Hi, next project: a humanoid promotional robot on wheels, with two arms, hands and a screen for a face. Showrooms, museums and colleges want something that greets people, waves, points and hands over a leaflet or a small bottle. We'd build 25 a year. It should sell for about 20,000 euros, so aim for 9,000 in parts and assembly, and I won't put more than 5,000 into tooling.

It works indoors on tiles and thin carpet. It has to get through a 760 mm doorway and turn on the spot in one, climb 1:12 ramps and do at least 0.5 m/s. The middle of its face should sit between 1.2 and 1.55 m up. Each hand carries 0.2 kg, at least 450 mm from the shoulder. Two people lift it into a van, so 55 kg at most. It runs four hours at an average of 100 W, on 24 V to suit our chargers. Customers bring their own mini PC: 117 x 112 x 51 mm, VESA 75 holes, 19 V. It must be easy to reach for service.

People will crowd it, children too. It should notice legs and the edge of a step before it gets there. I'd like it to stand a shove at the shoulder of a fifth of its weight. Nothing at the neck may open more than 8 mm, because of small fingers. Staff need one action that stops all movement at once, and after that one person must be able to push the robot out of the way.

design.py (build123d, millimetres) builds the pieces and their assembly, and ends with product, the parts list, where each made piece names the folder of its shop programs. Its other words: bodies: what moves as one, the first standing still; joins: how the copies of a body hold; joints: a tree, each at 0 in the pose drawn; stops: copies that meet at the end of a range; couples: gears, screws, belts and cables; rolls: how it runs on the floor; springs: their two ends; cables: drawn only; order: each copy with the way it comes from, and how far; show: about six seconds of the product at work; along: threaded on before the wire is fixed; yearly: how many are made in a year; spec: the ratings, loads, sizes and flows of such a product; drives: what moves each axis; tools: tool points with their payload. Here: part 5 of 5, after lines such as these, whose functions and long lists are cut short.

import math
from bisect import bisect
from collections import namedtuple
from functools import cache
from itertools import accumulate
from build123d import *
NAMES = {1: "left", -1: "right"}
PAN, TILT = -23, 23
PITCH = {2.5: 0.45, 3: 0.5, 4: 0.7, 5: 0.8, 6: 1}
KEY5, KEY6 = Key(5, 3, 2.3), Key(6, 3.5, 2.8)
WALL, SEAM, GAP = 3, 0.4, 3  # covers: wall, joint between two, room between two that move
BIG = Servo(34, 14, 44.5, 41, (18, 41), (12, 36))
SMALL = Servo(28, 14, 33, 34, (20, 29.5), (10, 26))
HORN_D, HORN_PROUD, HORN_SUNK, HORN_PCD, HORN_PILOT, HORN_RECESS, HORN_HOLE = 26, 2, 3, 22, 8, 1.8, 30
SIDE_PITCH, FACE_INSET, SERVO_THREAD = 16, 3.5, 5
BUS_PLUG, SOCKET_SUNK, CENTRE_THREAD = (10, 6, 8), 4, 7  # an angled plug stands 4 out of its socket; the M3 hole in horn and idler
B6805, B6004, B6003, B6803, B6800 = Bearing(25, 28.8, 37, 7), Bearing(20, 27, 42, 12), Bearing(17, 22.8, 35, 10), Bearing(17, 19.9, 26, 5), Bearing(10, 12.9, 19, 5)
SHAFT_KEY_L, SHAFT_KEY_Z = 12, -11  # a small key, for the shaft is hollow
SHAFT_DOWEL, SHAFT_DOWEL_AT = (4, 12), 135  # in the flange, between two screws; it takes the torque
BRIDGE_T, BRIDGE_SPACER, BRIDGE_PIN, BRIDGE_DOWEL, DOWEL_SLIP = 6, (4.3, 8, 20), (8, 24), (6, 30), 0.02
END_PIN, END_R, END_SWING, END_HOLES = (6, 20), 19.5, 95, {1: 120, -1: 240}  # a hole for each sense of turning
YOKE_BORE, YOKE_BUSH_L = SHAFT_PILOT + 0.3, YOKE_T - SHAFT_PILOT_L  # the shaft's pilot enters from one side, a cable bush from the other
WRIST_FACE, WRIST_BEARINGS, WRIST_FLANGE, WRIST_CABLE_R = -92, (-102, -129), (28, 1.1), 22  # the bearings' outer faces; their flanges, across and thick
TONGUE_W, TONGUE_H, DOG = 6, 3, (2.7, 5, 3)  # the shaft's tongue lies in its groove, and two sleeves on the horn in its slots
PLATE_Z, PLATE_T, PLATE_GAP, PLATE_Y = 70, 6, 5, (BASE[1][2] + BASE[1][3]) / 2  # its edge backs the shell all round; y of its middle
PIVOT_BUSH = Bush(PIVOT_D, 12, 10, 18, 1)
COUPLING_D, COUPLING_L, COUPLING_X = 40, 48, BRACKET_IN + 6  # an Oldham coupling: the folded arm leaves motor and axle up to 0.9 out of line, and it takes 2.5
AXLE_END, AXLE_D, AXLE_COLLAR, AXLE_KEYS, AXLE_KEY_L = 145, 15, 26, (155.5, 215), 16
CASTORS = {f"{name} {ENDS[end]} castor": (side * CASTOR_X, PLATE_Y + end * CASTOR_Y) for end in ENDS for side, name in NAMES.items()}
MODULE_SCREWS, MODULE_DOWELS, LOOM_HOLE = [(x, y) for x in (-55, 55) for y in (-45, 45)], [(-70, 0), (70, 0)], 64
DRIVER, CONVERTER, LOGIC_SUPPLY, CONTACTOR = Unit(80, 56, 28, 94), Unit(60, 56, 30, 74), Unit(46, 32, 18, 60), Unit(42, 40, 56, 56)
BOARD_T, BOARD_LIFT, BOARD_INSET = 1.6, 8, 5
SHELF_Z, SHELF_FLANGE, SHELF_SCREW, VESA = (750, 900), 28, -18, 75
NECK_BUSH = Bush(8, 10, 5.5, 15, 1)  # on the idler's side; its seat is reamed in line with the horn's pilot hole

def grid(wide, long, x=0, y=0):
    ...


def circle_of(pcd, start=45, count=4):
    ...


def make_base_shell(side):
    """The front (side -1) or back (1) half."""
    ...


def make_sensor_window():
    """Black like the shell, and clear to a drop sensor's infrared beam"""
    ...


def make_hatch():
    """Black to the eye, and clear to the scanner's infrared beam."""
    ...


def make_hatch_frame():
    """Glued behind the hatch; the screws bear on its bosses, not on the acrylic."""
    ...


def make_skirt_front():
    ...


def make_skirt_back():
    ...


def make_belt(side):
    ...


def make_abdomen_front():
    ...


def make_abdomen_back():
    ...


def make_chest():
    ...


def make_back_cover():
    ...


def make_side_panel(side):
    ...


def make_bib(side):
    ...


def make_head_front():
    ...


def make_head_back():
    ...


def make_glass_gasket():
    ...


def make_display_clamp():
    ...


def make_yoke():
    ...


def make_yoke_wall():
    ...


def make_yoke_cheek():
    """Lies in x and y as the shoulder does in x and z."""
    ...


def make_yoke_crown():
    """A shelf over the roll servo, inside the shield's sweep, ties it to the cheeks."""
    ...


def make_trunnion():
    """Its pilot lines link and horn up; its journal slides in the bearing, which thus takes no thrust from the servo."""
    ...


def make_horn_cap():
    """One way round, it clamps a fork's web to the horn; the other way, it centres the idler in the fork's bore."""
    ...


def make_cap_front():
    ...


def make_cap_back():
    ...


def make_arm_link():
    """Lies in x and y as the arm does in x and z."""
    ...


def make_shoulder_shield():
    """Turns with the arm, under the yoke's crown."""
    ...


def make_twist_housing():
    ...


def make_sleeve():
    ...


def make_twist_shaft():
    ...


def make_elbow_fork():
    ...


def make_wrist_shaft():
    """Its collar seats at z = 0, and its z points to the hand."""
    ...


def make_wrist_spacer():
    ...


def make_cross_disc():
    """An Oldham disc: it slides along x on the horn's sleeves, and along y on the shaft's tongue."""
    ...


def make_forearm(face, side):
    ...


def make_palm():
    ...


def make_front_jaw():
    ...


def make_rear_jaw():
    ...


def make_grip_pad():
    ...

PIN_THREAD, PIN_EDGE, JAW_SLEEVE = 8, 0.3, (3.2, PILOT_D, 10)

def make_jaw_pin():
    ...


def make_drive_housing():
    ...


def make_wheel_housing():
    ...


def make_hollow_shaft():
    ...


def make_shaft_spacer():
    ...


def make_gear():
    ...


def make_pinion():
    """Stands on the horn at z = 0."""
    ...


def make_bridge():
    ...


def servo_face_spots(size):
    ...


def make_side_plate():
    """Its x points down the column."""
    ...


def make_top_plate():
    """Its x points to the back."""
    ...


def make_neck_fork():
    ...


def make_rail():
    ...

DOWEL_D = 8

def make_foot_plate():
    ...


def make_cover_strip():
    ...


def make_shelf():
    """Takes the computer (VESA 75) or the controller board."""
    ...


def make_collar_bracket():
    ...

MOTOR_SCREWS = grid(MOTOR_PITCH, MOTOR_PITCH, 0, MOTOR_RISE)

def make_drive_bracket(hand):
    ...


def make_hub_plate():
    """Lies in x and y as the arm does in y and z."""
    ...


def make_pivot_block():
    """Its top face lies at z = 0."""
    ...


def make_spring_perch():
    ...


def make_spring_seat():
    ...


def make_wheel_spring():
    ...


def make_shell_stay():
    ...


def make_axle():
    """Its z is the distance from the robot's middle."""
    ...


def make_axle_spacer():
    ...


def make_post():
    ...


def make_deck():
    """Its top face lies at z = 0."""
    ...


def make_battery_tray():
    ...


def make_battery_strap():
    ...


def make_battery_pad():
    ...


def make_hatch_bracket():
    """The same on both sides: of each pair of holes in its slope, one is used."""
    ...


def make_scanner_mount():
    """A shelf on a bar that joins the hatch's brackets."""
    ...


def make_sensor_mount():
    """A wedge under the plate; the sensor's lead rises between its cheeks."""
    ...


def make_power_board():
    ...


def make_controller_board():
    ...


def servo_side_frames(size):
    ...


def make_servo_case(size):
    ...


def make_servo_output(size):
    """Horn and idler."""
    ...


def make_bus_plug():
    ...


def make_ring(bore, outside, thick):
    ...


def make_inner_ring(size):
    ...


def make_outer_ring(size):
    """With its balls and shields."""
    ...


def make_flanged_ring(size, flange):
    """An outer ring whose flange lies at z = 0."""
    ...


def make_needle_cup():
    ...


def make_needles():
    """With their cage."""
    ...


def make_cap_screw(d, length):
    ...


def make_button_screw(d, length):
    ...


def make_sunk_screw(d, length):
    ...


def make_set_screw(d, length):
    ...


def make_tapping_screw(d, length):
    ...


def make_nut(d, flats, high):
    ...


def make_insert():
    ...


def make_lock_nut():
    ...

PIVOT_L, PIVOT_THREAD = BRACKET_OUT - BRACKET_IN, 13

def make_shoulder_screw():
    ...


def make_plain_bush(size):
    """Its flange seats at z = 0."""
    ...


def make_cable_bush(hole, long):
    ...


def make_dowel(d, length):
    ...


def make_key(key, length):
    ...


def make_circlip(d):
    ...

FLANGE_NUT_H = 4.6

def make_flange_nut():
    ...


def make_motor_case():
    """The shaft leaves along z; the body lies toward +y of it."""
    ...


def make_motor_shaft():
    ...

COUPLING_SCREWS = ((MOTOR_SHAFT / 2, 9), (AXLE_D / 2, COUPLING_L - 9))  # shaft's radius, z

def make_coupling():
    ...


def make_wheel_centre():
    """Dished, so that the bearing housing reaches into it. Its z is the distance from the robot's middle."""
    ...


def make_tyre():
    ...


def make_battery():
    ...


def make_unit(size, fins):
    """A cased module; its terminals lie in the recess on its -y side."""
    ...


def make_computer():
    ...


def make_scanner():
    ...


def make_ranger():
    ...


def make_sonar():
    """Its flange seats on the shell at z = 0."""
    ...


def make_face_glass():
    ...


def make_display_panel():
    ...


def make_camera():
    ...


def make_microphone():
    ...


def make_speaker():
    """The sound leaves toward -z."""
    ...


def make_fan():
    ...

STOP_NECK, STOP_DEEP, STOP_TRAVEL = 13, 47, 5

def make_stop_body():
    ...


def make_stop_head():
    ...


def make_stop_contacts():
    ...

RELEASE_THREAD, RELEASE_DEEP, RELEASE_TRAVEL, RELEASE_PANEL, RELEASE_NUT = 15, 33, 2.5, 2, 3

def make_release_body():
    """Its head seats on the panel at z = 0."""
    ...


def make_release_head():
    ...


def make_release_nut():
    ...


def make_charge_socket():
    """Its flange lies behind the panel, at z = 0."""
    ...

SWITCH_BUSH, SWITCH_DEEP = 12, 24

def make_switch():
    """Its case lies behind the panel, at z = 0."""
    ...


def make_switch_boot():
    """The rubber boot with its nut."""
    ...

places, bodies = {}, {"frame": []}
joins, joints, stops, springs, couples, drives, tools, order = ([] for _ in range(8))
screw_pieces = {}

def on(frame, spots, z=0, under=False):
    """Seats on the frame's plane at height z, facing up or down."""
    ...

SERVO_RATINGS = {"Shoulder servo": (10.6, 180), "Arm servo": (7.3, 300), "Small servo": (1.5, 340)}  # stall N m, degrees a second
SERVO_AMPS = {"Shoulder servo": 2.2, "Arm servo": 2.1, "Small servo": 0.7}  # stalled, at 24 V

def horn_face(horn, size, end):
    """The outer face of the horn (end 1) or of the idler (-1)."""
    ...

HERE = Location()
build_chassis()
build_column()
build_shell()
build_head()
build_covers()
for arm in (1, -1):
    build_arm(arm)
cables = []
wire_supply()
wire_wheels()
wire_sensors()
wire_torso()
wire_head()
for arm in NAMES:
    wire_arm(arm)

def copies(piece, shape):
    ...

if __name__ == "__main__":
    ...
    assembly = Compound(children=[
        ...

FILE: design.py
        *copies("Pivot block", make_pivot_block()),  # Pivot block
        *copies("Pivot bush", make_plain_bush(PIVOT_BUSH)),  # Pivot bush
        *copies("Drive bracket left", make_drive_bracket(1)),  # Drive bracket left
        *copies("Drive bracket right", make_drive_bracket(-1)),  # Drive bracket right
        *copies("Hub plate", make_hub_plate()),  # Hub plate
        *copies("Pivot screw", make_shoulder_screw()),  # Pivot screw
        *copies("Lock nut M8", make_lock_nut()),  # Lock nut M8
        *copies("Spring seat", make_spring_seat()),  # Spring seat
        *copies("Wheel spring", make_wheel_spring()),  # Wheel spring
        *copies("Spring perch", make_spring_perch()),  # Spring perch
        *copies("Gearmotor case", make_motor_case()),  # Gearmotor case
        *copies("Gearmotor shaft", make_motor_shaft()),  # Gearmotor shaft
        *copies("Coupling", make_coupling()),  # Coupling
        *copies("Wheel housing", make_wheel_housing()),  # Wheel housing
        *copies("Bearing 6004 outer ring", make_outer_ring(B6004)),  # Bearing 6004 outer ring
        *copies("Bearing 6004 inner ring", make_inner_ring(B6004)),  # Bearing 6004 inner ring
        *copies("Axle", make_axle()),  # Axle
        *copies("Axle spacer", make_axle_spacer()),  # Axle spacer
        *copies("Circlip 20", make_circlip(20)),  # Circlip 20

        *copies("Key 5x16", make_key(KEY5, AXLE_KEY_L)),  # Key 5x16
        *copies("Key 6x16", make_key(KEY6, AXLE_KEY_L)),  # Key 6x16
        *copies("Wheel centre", make_wheel_centre()),  # Wheel centre
        *copies("Tyre", make_tyre()),  # Tyre
        *copies("Wheel washer", make_ring(6.4, 25, 2)),  # Wheel washer
        *copies("Scanner mount", make_scanner_mount()),  # Scanner mount
        *copies("Laser scanner", make_scanner()),  # Laser scanner
        *copies("Sensor mount", make_sensor_mount()),  # Sensor mount
        *copies("Range sensor", make_ranger()),  # Range sensor
        *copies("Shell stay", make_shell_stay()),  # Shell stay
        *copies("Wheel driver", make_unit(DRIVER, 7)),  # Wheel driver
        *copies("Servo relay", make_unit(CONTACTOR, 0)),  # Servo relay
        *copies("Computer converter", make_unit(CONVERTER, 6)),  # Computer converter
        *copies("Logic converter", make_unit(LOGIC_SUPPLY, 0)),  # Logic converter
        *copies("Contactor", make_unit(CONTACTOR, 0)),  # Contactor
        *copies("Board spacer", make_ring(3.2, 6, BOARD_LIFT)),  # Board spacer
        *copies("Power board", make_power_board()),  # Power board
        *copies("Battery tray", make_battery_tray()),  # Battery tray
        *copies("Battery", make_battery()),  # Battery
        *copies("Battery strap", make_battery_strap()),  # Battery strap
        *copies("Battery pad", make_battery_pad()),  # Battery pad
        *copies("Hatch bracket", make_hatch_bracket()),  # Hatch bracket
        *copies("Post", make_post()),  # Post
        *copies("Deck", make_deck()),  # Deck
        *copies("Dowel 8x12", make_dowel(DOWEL_D, 2 * PLATE_T)),  # Dowel 8x12
        *copies("Base shell", make_base_shell(-1)),  # Base shell
        *copies("Base back", make_base_shell(1)),  # Base back
        *copies("Sensor window", make_sensor_window()),  # Sensor window
        *copies("Sonar", make_sonar()),  # Sonar
        *copies("Hatch frame", make_hatch_frame()),  # Hatch frame
        *copies("Hatch", make_hatch()),  # Hatch
        *copies("Foot plate", make_foot_plate()),  # Foot plate
        *copies("Loom bush", make_cable_bush(LOOM_HOLE, 2 * PLATE_T)),  # Loom bush
        *copies("Rail", make_rail()),  # Rail
        *copies("Flange nut M4", make_flange_nut()),  # Flange nut M4
        *copies("Shelf", make_shelf()),  # Shelf
        *copies("Computer", make_computer()),  # Computer
        *copies("Controller board", make_controller_board()),  # Controller board
        *copies("Cover strip", make_cover_strip()),  # Cover strip
        *copies("Side plate", make_side_plate()),  # Side plate
        *copies("Drive housing", make_drive_housing()),  # Drive housing
        *copies("Bearing 6805 outer ring", make_outer_ring(B6805)),  # Bearing 6805 outer ring
        *copies("Bearing 6805 inner ring", make_inner_ring(B6805)),  # Bearing 6805 inner ring
        *copies("Hollow shaft", make_hollow_shaft()),  # Hollow shaft
        *copies("Shaft spacer", make_shaft_spacer()),  # Shaft spacer
        *copies("Key 5x12", make_key(KEY5, SHAFT_KEY_L)),  # Key 5x12
        *copies("Gear", make_gear()),  # Gear
        *copies("Circlip 25", make_circlip(25)),  # Circlip 25
        *copies("Shoulder servo case", make_servo_case(BIG)),  # Shoulder servo case
        *copies("Shoulder servo horn", make_servo_output(BIG)),  # Shoulder servo horn
        *copies("Pinion", make_pinion()),  # Pinion
        *copies("Dowel 4x12", make_dowel(*SHAFT_DOWEL)),  # Dowel 4x12
        *copies("Dowel 6x20", make_dowel(*END_PIN)),  # Dowel 6x20
        *copies("Dowel 6x30", make_dowel(*BRIDGE_DOWEL)),  # Dowel 6x30
        *copies("Needle bearing cup", make_needle_cup()),  # Needle bearing cup
        *copies("Needle bearing needles", make_needles()),  # Needle bearing needles
        *copies("Bridge spacer", make_ring(*BRIDGE_SPACER)),  # Bridge spacer
        *copies("Bridge", make_bridge()),  # Bridge
        *copies("Pinion pin", make_dowel(*BRIDGE_PIN)),  # Pinion pin
        *copies("Top plate", make_top_plate()),  # Top plate
        *copies("Small servo case", make_servo_case(SMALL)),  # Small servo case
        *copies("Small servo horn", make_servo_output(SMALL)),  # Small servo horn
        *copies("Collar bracket", make_collar_bracket()),  # Collar bracket
        *copies("Neck fork", make_neck_fork()),  # Neck fork
        *copies("Neck bush", make_plain_bush(NECK_BUSH)),  # Neck bush
        *copies("Neck sleeve", make_ring(*JAW_SLEEVE)),  # Neck sleeve
        *copies("Horn cap", make_horn_cap()),  # Horn cap
        *copies("Arm servo case", make_servo_case(BIG)),  # Arm servo case
        *copies("Arm servo horn", make_servo_output(BIG)),  # Arm servo horn
        *copies("Head back", make_head_back()),  # Head back
        *copies("Head front", make_head_front()),  # Head front
        *copies("Glass gasket", make_glass_gasket()),  # Glass gasket
        *copies("Face glass", make_face_glass()),  # Face glass
        *copies("Display panel", make_display_panel()),  # Display panel
        *copies("Camera", make_camera()),  # Camera
        *copies("Display clamp", make_display_clamp()),  # Display clamp
        *copies("Skirt front", make_skirt_front()),  # Skirt front
        *copies("Insert", make_insert()),  # Insert
        *copies("Main switch", make_switch()),  # Main switch
        *copies("Switch boot", make_switch_boot()),  # Switch boot
        *copies("Skirt back", make_skirt_back()),  # Skirt back
        *copies("Speaker", make_speaker()),  # Speaker
        *copies("Charging socket", make_charge_socket()),  # Charging socket
        *copies("Socket nut", make_nut(16, 18, 2)),  # Socket nut
        *copies("Belt front", make_belt(-1)),  # Belt front
        *copies("Belt back", make_belt(1)),  # Belt back
        *copies("Abdomen front", make_abdomen_front()),  # Abdomen front
        *copies("Abdomen back", make_abdomen_back()),  # Abdomen back
        *copies("Stop button body", make_stop_body()),  # Stop button body
        *copies("Stop button head", make_stop_head()),  # Stop button head
        *copies("Stop button nut", make_ring(22, 29, 6)),  # Stop button nut
        *copies("Stop button contacts", make_stop_contacts()),  # Stop button contacts
        *copies("Release button body", make_release_body()),  # Release button body
        *copies("Release button head", make_release_head()),  # Release button head
        *copies("Release button nut", make_release_nut()),  # Release button nut
        *copies("Side panel left", make_side_panel(1)),  # Side panel left
        *copies("Side panel right", make_side_panel(-1)),  # Side panel right
        *copies("Chest", make_chest()),  # Chest
        *copies("Microphone", make_microphone()),  # Microphone
        *copies("Back cover", make_back_cover()),  # Back cover
        *copies("Fan", make_fan()),  # Fan
        *copies("Bib front", make_bib(-1)),  # Bib front
        *copies("Bib back", make_bib(1)),  # Bib back
        *copies("Yoke", make_yoke()),  # Yoke
        *copies("Yoke bush", make_cable_bush(YOKE_BORE, YOKE_BUSH_L)),  # Yoke bush
        *copies("Yoke wall", make_yoke_wall()),  # Yoke wall
        *copies("Yoke cheek", make_yoke_cheek()),  # Yoke cheek
        *copies("Yoke crown", make_yoke_crown()),  # Yoke crown
        *copies("Bearing 6800 outer ring", make_outer_ring(B6800)),  # Bearing 6800 outer ring
        *copies("Bearing 6800 inner ring", make_inner_ring(B6800)),  # Bearing 6800 inner ring
        *copies("Trunnion", make_trunnion()),  # Trunnion
        *copies("Twist shaft", make_twist_shaft()),  # Twist shaft
        *copies("Twist housing", make_twist_housing()),  # Twist housing
        *copies("Bearing 6003 outer ring", make_outer_ring(B6003)),  # Bearing 6003 outer ring
        *copies("Bearing 6003 inner ring", make_inner_ring(B6003)),  # Bearing 6003 inner ring
        *copies("Arm link", make_arm_link()),  # Arm link
        *copies("Shoulder shield", make_shoulder_shield()),  # Shoulder shield
        *copies("Cap front", make_cap_front()),  # Cap front
        *copies("Cap back", make_cap_back()),  # Cap back
        *copies("Sleeve", make_sleeve()),  # Sleeve
        *copies("Elbow fork", make_elbow_fork()),  # Elbow fork
        *copies("Bus plug", make_bus_plug()),  # Bus plug
        *copies("Wrist shaft", make_wrist_shaft()),  # Wrist shaft
        *copies("Wrist spacer", make_wrist_spacer()),  # Wrist spacer
        *copies("Cross disc", make_cross_disc()),  # Cross disc
        *copies("Drive sleeve", make_ring(*DOG)),  # Drive sleeve
        *copies("Bearing 6803 outer ring", make_flanged_ring(B6803, WRIST_FLANGE)),  # Bearing 6803 outer ring
        *copies("Bearing 6803 inner ring", make_inner_ring(B6803)),  # Bearing 6803 inner ring
        *copies("Forearm back left", make_forearm(1, 1)),  # Forearm back left
        *copies("Forearm front left", make_forearm(-1, 1)),  # Forearm front left
        *copies("Palm", make_palm()),  # Palm
        *copies("Rear jaw", make_rear_jaw()),  # Rear jaw
        *copies("Jaw sleeve", make_ring(*JAW_SLEEVE)),  # Jaw sleeve
        *copies("Grip pad", make_grip_pad()),  # Grip pad
        *copies("Front jaw", make_front_jaw()),  # Front jaw
        *copies("Jaw pin", make_jaw_pin()),  # Jaw pin
        *copies("Forearm back right", make_forearm(1, -1)),  # Forearm back right
        *copies("Forearm front right", make_forearm(-1, -1)),  # Forearm front right
        *copies("Button screw M4x10", make_button_screw(4, 10)),  # Button screw M4x10
        *copies("Button screw M4x16", make_button_screw(4, 16)),  # Button screw M4x16
        *copies("Button screw M4x20", make_button_screw(4, 20)),  # Button screw M4x20
        *copies("Button screw M4x8", make_button_screw(4, 8)),  # Button screw M4x8
        *copies("Button screw M5x10", make_button_screw(5, 10)),  # Button screw M5x10
        *copies("Button screw M5x16", make_button_screw(5, 16)),  # Button screw M5x16
        *copies("Cap screw M2.5x10", make_cap_screw(2.5, 10)),  # Cap screw M2.5x10
        *copies("Cap screw M2.5x12", make_cap_screw(2.5, 12)),  # Cap screw M2.5x12
        *copies("Cap screw M2.5x20", make_cap_screw(2.5, 20)),  # Cap screw M2.5x20
        *copies("Cap screw M2.5x6", make_cap_screw(2.5, 6)),  # Cap screw M2.5x6
        *copies("Cap screw M2.5x8", make_cap_screw(2.5, 8)),  # Cap screw M2.5x8
        *copies("Cap screw M3x10", make_cap_screw(3, 10)),  # Cap screw M3x10
        *copies("Cap screw M3x14", make_cap_screw(3, 14)),  # Cap screw M3x14
        *copies("Cap screw M3x8", make_cap_screw(3, 8)),  # Cap screw M3x8
        *copies("Cap screw M4x10", make_cap_screw(4, 10)),  # Cap screw M4x10
        *copies("Cap screw M4x12", make_cap_screw(4, 12)),  # Cap screw M4x12
        *copies("Cap screw M4x16", make_cap_screw(4, 16)),  # Cap screw M4x16
        *copies("Cap screw M4x30", make_cap_screw(4, 30)),  # Cap screw M4x30
        *copies("Cap screw M4x8", make_cap_screw(4, 8)),  # Cap screw M4x8
        *copies("Cap screw M5x10", make_cap_screw(5, 10)),  # Cap screw M5x10
        *copies("Cap screw M5x12", make_cap_screw(5, 12)),  # Cap screw M5x12
        *copies("Cap screw M5x16", make_cap_screw(5, 16)),  # Cap screw M5x16
        *copies("Cap screw M6x12", make_cap_screw(6, 12)),  # Cap screw M6x12
        *copies("Cap screw M6x16", make_cap_screw(6, 16)),  # Cap screw M6x16
        *copies("Cap screw M6x8", make_cap_screw(6, 8)),  # Cap screw M6x8
        *copies("Set screw M5x10", make_set_screw(5, 10)),  # Set screw M5x10
        *copies("Sunk screw M6x16", make_sunk_screw(6, 16)),  # Sunk screw M6x16
        *copies("Tapping screw 2.9x13", make_tapping_screw(2.9, 13)),  # Tapping screw 2.9x13
        *copies("Tapping screw 2.9x9.5", make_tapping_screw(2.9, 9.5)),  # Tapping screw 2.9x9.5
        *copies("Tapping screw 3.5x13", make_tapping_screw(3.5, 13)),  # Tapping screw 3.5x13
        *copies("Tapping screw 3.5x16", make_tapping_screw(3.5, 16)),  # Tapping screw 3.5x16
        *copies("Tapping screw 3.5x22", make_tapping_screw(3.5, 22)),  # Tapping screw 3.5x22
    ])

WHITE, BLACK, GREY, ALUMINIUM = "#f2f1ec paint", "#0c0c0e paint", "#6d6d6b paint", "aluminium"


def made(material, finish, *names):
    return {name: {"folder": name.lower().replace(" ", "_"), "material": material, "finish": finish} for name in names}


def bought(name, material, finish, grams, **more):
    return {"bought": name, "material": material, "finish": finish, "grams": grams, **more}


def thread(d, start, end, pitch=None, male=False):
    return {"male": male, "d": d, "pitch": pitch or PITCH[d], "from": list(start), "to": list(end)}


def tapped(d, seats, deep):
    return [thread(d, at.position, (at * Pos(0, 0, -deep)).position) for at in seats]


def servo_pieces(kind, size, grams):
    name = f"bus servo {SERVO_RATINGS[kind][0]} N m, 24 V (18 to 30 V), {SERVO_AMPS[kind]} A stalled, RS-485, 8 A sockets, metal gears, 12-bit encoder, {size.width} x {size.nose + size.tail:g} x {size.depth}, with idler"
    faces = [horn_face(HERE, size, end) for end in (1, -1)]
    discs, centres = [at for face in faces for at in on(face, circle_of(HORN_PCD))], [face * Pos(0, 0, -HORN_RECESS) for face in faces]
    return {f"{kind} case": bought(name, "aluminium", "black plastic", grams - 12, threads=tapped(2.5, on(HERE, servo_face_spots(size)) + servo_side_frames(size), SERVO_THREAD)),
            f"{kind} horn": bought(name, "aluminium", ALUMINIUM, 12, threads=tapped(2.5, discs, HORN_PROUD + HORN_SUNK - 0.1) + tapped(3, centres, CENTRE_THREAD - HORN_RECESS))}


GEARMOTOR = "brushless gear motor 24 V 60 W, 50:1, 60 rpm, 8.6 N m, Hall encoder, spring brake 24 V 6 W 0.3 N m on the motor, 70 mm flange"
DRIVE_WHEEL = "drive wheel 200 x 40, rubber tread on a dished aluminium centre, bore 20 with DIN 6885 keyway 6"
CASTOR = "swivel castor, top plate 60 x 60 x 2.5, 50 x 20 rubber, 40 kg"
NEEDLE_BEARING = "needle roller bearing HK0810 with a drawn cup, 8 x 12 x 10"
FLANGED_BEARING = "flanged ball bearing F6803, shielded, 17 x 26 x 5, flange 28 x 1.1"
RELEASE_BUTTON = "panel push button 16 mm, momentary, flush, 3 A"
DISPLAY = "7 inch HDMI display 165 x 100, 5 V 3 W, with bonded smoked cover glass"
STOP_BUTTON = "latching mushroom stop button for a 22 mm hole, 2 NC contacts 24 V 2 A"
CHARGE_SOCKET = "GX aviation connector, 16 mm panel socket, 3 pins, 125 V, 7 A"
WAVE = {"neck pan": -PAN, "neck tilt": -TILT, "right shoulder pitch": 70, "right shoulder roll": 35, "right arm twist": 20, "right elbow": 70, "right grip": 25}
OFFER = {"neck pan": 25 - PAN, "left shoulder pitch": 50, "left shoulder roll": 12, "left arm twist": -20, "left elbow": 30, "left wrist roll": -40, "left grip": 30}

product = {
    "name": "Humanoid service robot",
    "yearly": 25,
    "pieces": {
        **made("ABS", BLACK, "Base shell", "Base back"),
        **made("acrylic", "#0c0c0e plastic", "Hatch", "Sensor window"),
        **made("PA12", BLACK, "Hatch frame", "Belt front", "Belt back", "Chest", "Back cover", *[f"Forearm {face} {side}" for face in ("front", "back") for side in NAMES.values()]),
        **made("PA12", WHITE, "Skirt front", "Skirt back", "Abdomen front", "Abdomen back", "Bib front", "Bib back", "Head front", "Head back",
               "Cap front", "Cap back", "Shoulder shield", "Sleeve", "Elbow fork", "Palm", "Front jaw", "Rear jaw"),
        **made("PA12", GREY, "Side panel left", "Side panel right", "Yoke crown"),
        **made("PA12", "white plastic", "Twist housing", "Sensor mount", "Spring seat"),
        **made("aluminium 6061-T6", ALUMINIUM, "Pivot block", "Deck", "Foot plate", "Side plate", "Top plate", "Post",
               "Wheel housing", "Drive housing", "Twist shaft", "Wrist shaft", "Bridge", "Yoke", "Yoke wall", "Yoke cheek", "Trunnion", "Shaft spacer", "Axle spacer", "Wrist spacer"),
        **made("acetal (POM)", "white plastic", "Cross disc"),
        **made("aluminium 6061-T6", WHITE, "Horn cap"),
        **made("aluminium 6063-T6", ALUMINIUM, "Rail"),
        **made("aluminium 7075-T6", ALUMINIUM, "Hollow shaft"),
        **made("aluminium 5052-H32", ALUMINIUM, "Scanner mount", "Shelf", "Cover strip", "Collar bracket", "Neck fork", "Arm link", "Display clamp"),
        **made("mild steel S235", "zinc steel", "Chassis plate", "Drive bracket left", "Drive bracket right", "Hub plate", "Spring perch", "Shell stay", "Hatch bracket", "Battery tray", "Battery strap"),
        **made("spring steel", "zinc steel", "Wheel spring"),
        **made("steel C45", "blackened steel", "Axle"),
        **made("stainless steel 303", "stainless steel", "Jaw pin"),
        **made("brass C360", "brass", "Gear", "Pinion"),
        **made("foam", "black rubber", "Glass gasket", "Battery pad"),
        **made("rubber", "black rubber", "Grip pad"),
        **made("FR4", "green", "Power board", "Controller board"),
        **servo_pieces("Shoulder servo", BIG, 165), **servo_pieces("Arm servo", BIG, 165), **servo_pieces("Small servo", SMALL, 60),
        **{f"Bearing {size} {ring} ring": {"bought": f"BEARING {size}"} for size in (6004, 6805, 6003, 6800) for ring in ("outer", "inner")},
        "Bearing 6803 outer ring": bought(FLANGED_BEARING, "bearing steel 100Cr6", "bright steel", 6.2),
        "Bearing 6803 inner ring": bought(FLANGED_BEARING, "bearing steel 100Cr6", "bright steel", 2.7),
        "Gearmotor case": bought(GEARMOTOR, "aluminium", "dark grey paint", 1700, threads=tapped(5, on(HERE, MOTOR_SCREWS), 12)),
        "Gearmotor shaft": bought(GEARMOTOR, "steel C45", "bright steel", 55),
        "Coupling": bought("Oldham coupling 40 x 48 with an acetal disc, keyed bores 12 and 15, 28 N m, offset to 2.5 mm and 3 degrees", "aluminium", ALUMINIUM, 125,
                           threads=[thread(5, (0, COUPLING_D / 2, z), (0, radius, z)) for radius, z in COUPLING_SCREWS]),
        "Wheel centre": bought(DRIVE_WHEEL, "aluminium", ALUMINIUM, 600),
        "Tyre": bought(DRIVE_WHEEL, "rubber", "black rubber", 380),
        "Castor plate": bought(CASTOR, "zinc steel", "zinc steel", 97),
        "Castor fork": bought(CASTOR, "zinc steel", "zinc steel", 93),
        "Castor wheel": bought(CASTOR, "rubber", "grey", 33),
        "Battery": bought("lithium iron phosphate battery 24 V 20 Ah with 60 A protection board and thermistor", "ABS", "blue plastic", 5500),
        "Wheel driver": bought("brushless motor driver 24 V 10 A with Hall inputs", "aluminium", "dark grey paint", 180),
        "Servo relay": bought("DC changeover power relay 40 A, coil 24 V 1 W, drops out in 20 ms", "PA6", "black plastic", 150),
        "Computer converter": bought("DC-DC converter 24 V to 19 V 5 A", "aluminium", ALUMINIUM, 200),
        "Logic converter": bought("DC-DC converter 24 V to 5 V 5 A", "ABS", "black plastic", 50),
        "Contactor": bought("DC contactor 50 A, coil 24 V 3 W", "PA6", "black plastic", 170),
        "Computer": bought("mini PC 19 V 65 W with wireless link, VESA 75", "aluminium", "dark grey plastic", 650, threads=tapped(4, on(HERE, grid(VESA, VESA), under=True), 8)),
        "Laser scanner": bought("laser scanner 12 m, 5 V 1 W, USB", "PC", "black plastic", 45),
        "Range sensor": bought("time-of-flight range sensor 5 V, 25 degree cone, 100 readings a second, pulse output, with cover-window calibration", "ABS", "black plastic", 6),
        "Sonar": bought("ultrasonic range sensor 5 V, RS-485, 3 to 300 cm, 60 degree cone, in a push-in rubber sleeve for a 19 mm hole", "rubber", "black plastic", 9),
        "Contact strip": bought("miniature safety edge 5 x 4, 910 long, self-adhesive, with an 8k2 end resistor, 24 V 10 mA", "rubber", "black rubber", 20),
        "Face glass": bought(DISPLAY, "glass", "#05080c plastic", 65),
        "Display panel": bought(DISPLAY, "steel", "zinc steel", 150),
        "Camera": bought("USB stereo depth camera module 1280 x 720, 0.2 to 4 m, 5 V 1.5 W, self-adhesive", "FR4", "black plastic", 10),
        "Microphone": bought("omnidirectional microphone, 6 mm electret, 2 V", "aluminium", ALUMINIUM, 0.3),
        "Speaker": bought("square-framed loudspeaker 52 mm, 30 deep, 8 ohm 5 W", "zinc steel", "zinc steel", 90),
        "Fan": bought("axial fan 60 x 60 x 15, 5 V 1 W, 28 m3/h", "PBT-GF30", "black plastic", 35),
        "Stop button body": bought(STOP_BUTTON, "PA6", "yellow plastic", 14, threads=[thread(22, (0, 0, -STOP_NECK), (0, 0, 0), 1.5, True)]),
        "Stop button head": bought(STOP_BUTTON, "PA6", "red plastic", 14),
        "Stop button nut": bought(STOP_BUTTON, "PA6", "grey plastic", 4, threads=[thread(22, (0, 0, 0), (0, 0, 6), 1.5)]),
        "Stop button contacts": bought(STOP_BUTTON, "PA6", "grey plastic", 28),
        "Release button body": bought(RELEASE_BUTTON, "stainless steel 304", "stainless steel", 13.7, threads=[thread(16, (0, 0, 0), (0, 0, -RELEASE_THREAD), 1, True)]),
        "Release button head": bought(RELEASE_BUTTON, "stainless steel 304", "stainless steel", 2.3),
        "Release button nut": bought(RELEASE_BUTTON, "nickel brass", "nickel", 2.4, threads=[thread(16, (0, 0, -RELEASE_PANEL), (0, 0, -RELEASE_PANEL - RELEASE_NUT), 1)]),
        "Charging socket": bought(CHARGE_SOCKET, "zinc", "nickel", 12, threads=[thread(16, (0, 0, 0), (0, 0, 11.5), 1, True)]),
        "Socket nut": bought("hex lock nut M16x1, 18 across flats, 2 high", "brass", "nickel", 1.4, threads=[thread(16, (0, 0, 0), (0, 0, 2), 1)]),
        "Main switch": bought("single-pole lever switch with an M12 bush, 24 V 10 A", "bakelite", "black plastic", 30, threads=[thread(12, (0, 0, 0), (0, 0, SWITCH_BUSH), 1, True)]),
        "Switch boot": bought("sealing boot with M12x1 nut for a toggle switch", "brass", "black rubber", 5, threads=[thread(12, (0, 0, 0), (0, 0, SWITCH_BUSH - WALL + 0.5), 1)]),
        "Circlip 20": bought("shaft circlip DIN 471 20 x 1.2, groove 19 x 1.3", "spring steel", "blackened steel", 1.3),
        "Circlip 25": bought("shaft circlip DIN 471 25 x 1.2, groove 23.9 x 1.3", "spring steel", "blackened steel", 1.8),
        "Key 5x12": bought("parallel key DIN6885 A 5 x 5 x 12, steel C45", "steel C45", "bright steel", 2.1),
        "Key 6x16": bought("parallel key DIN6885 A 6 x 6 x 16, steel C45", "steel C45", "bright steel", 4.2),
        "Pivot screw": bought("shoulder screw 10 x 60, M8, ISO 7379, 12.9", "alloy steel 42CrMo4", "blackened steel", 52, threads=[thread(8, (0, 0, -PIVOT_L), (0, 0, -PIVOT_L - PIVOT_THREAD), 1.25, True)]),
        "Pivot bush": bought("flanged plain bush 10 x 12 x 10, flange 18, plastic", "filled pa6 with solid lubricant", "dark grey plastic", 0.7),
        "Neck bush": bought("flanged plain bush 8 x 10 x 5.5, flange 15, plastic", "filled pa6 with solid lubricant", "dark grey plastic", 0.37),
        "Key 5x16": bought("parallel key DIN6885 A 5 x 5 x 16, steel C45", "steel C45", "bright steel", 2.9),
        "Flange nut M4": bought("serrated flange nut M4, class 8, zinc plated", "steel, class 8", "zinc steel", 1.46, threads=[thread(4, (0, 0, 0), (0, 0, FLANGE_NUT_H))]),
        "Needle bearing cup": bought(NEEDLE_BEARING, "case-hardened sheet steel", "bright steel", 1.65),
        "Needle bearing needles": bought(NEEDLE_BEARING, "bearing steel 100Cr6 needles in a steel cage", "bright steel", 1.35),
        "Pinion pin": bought("hardened dowel pin 8 m6 x 24, steel, ISO 8734", "hardened steel", "bright steel", 9.4),
        "Bridge spacer": bought("aluminium round spacer M4 x 20, plain, outside 8", "aluminium", ALUMINIUM, 1.9),
        **dict.fromkeys(("Jaw sleeve", "Neck sleeve"), bought("aluminium round spacer M3 x 10, plain, outside 8", "aluminium", ALUMINIUM, 1.1)),
        "Drive sleeve": bought("brass round spacer M2.5 x 3, plain, outside 5", "brass", "nickel", 0.35),
        "Bus plug": bought("angled 4-pin servo bus plug with a latch, 8 A, on its lead", "PA6", "white plastic", 0.5),
        "Wheel washer": bought("mudguard washer 6.4 x 25 x 2", "mild steel", "zinc steel", 7),
        "Cable bush": bought("push-in cable bush for a 16 mm hole, bore 13, 6 long", "rubber", "black rubber", 0.8),
        "Yoke bush": bought("push-in cable bush for a 22 mm hole, bore 19, 6 long", "rubber", "black rubber", 1.2),
        "Loom bush": bought("push-in cable bush for a 64 mm hole, bore 61, 12 long", "rubber", "black rubber", 5),
        "Board spacer": bought("spacer sleeve 3.2 x 6 x 8, nylon", "PA6", "white plastic", 0.2),
        "Lock nut M8": {"bought": "ISO7040 M8"},
        **{name: {"bought": name.replace("Dowel", "ISO2338")} for name in places if name.startswith("Dowel")},
        "Insert": {"bought": "INSERT M4x6"},
        **screw_pieces,
    },
    "bodies": bodies,
    "joins": joins,
    "joints": joints,
    "stops": stops,
    "springs": springs,
    "couples": couples,
    "drives": drives,
    "tools": tools,
    "rolls": {"along": [0, -1, 0], "wheels": [["left wheel", "Tyre-1"], ["right wheel", "Tyre-2"], *[[name + " wheel", f"Castor wheel-{k + 1}"] for k, name in enumerate(CASTORS)]]},
    "cables": cables,
    "order": order,
    "show": [
        {"move": {"roll": 400}, "seconds": 1.2},
        {"move": WAVE, "seconds": 1.3},
        {"move": {"right arm twist": -25, "right wrist roll": -50}, "seconds": 0.6},
        {"move": {"right arm twist": 25, "right wrist roll": 10}, "seconds": 0.6},
        {"move": OFFER, "seconds": 1.2},
        {"move": {"left grip": 6, "neck tilt": -10}, "seconds": 0.5},
        {"move": dict.fromkeys([*WAVE, *OFFER, "right wrist roll"], 0), "seconds": 1.4},
    ],
    "spec": {"size": [565, None, 1480], "grams": 45000, "volts": 24, "watts": 100, "run_hours": 4, "mates": [["Shelf-1", "VESA 75"]],
             "loads": [{"joint": drive["joint"], "newton_metres": drive["peak"]} for drive in drives if not drive["joint"].startswith("right")]},
}
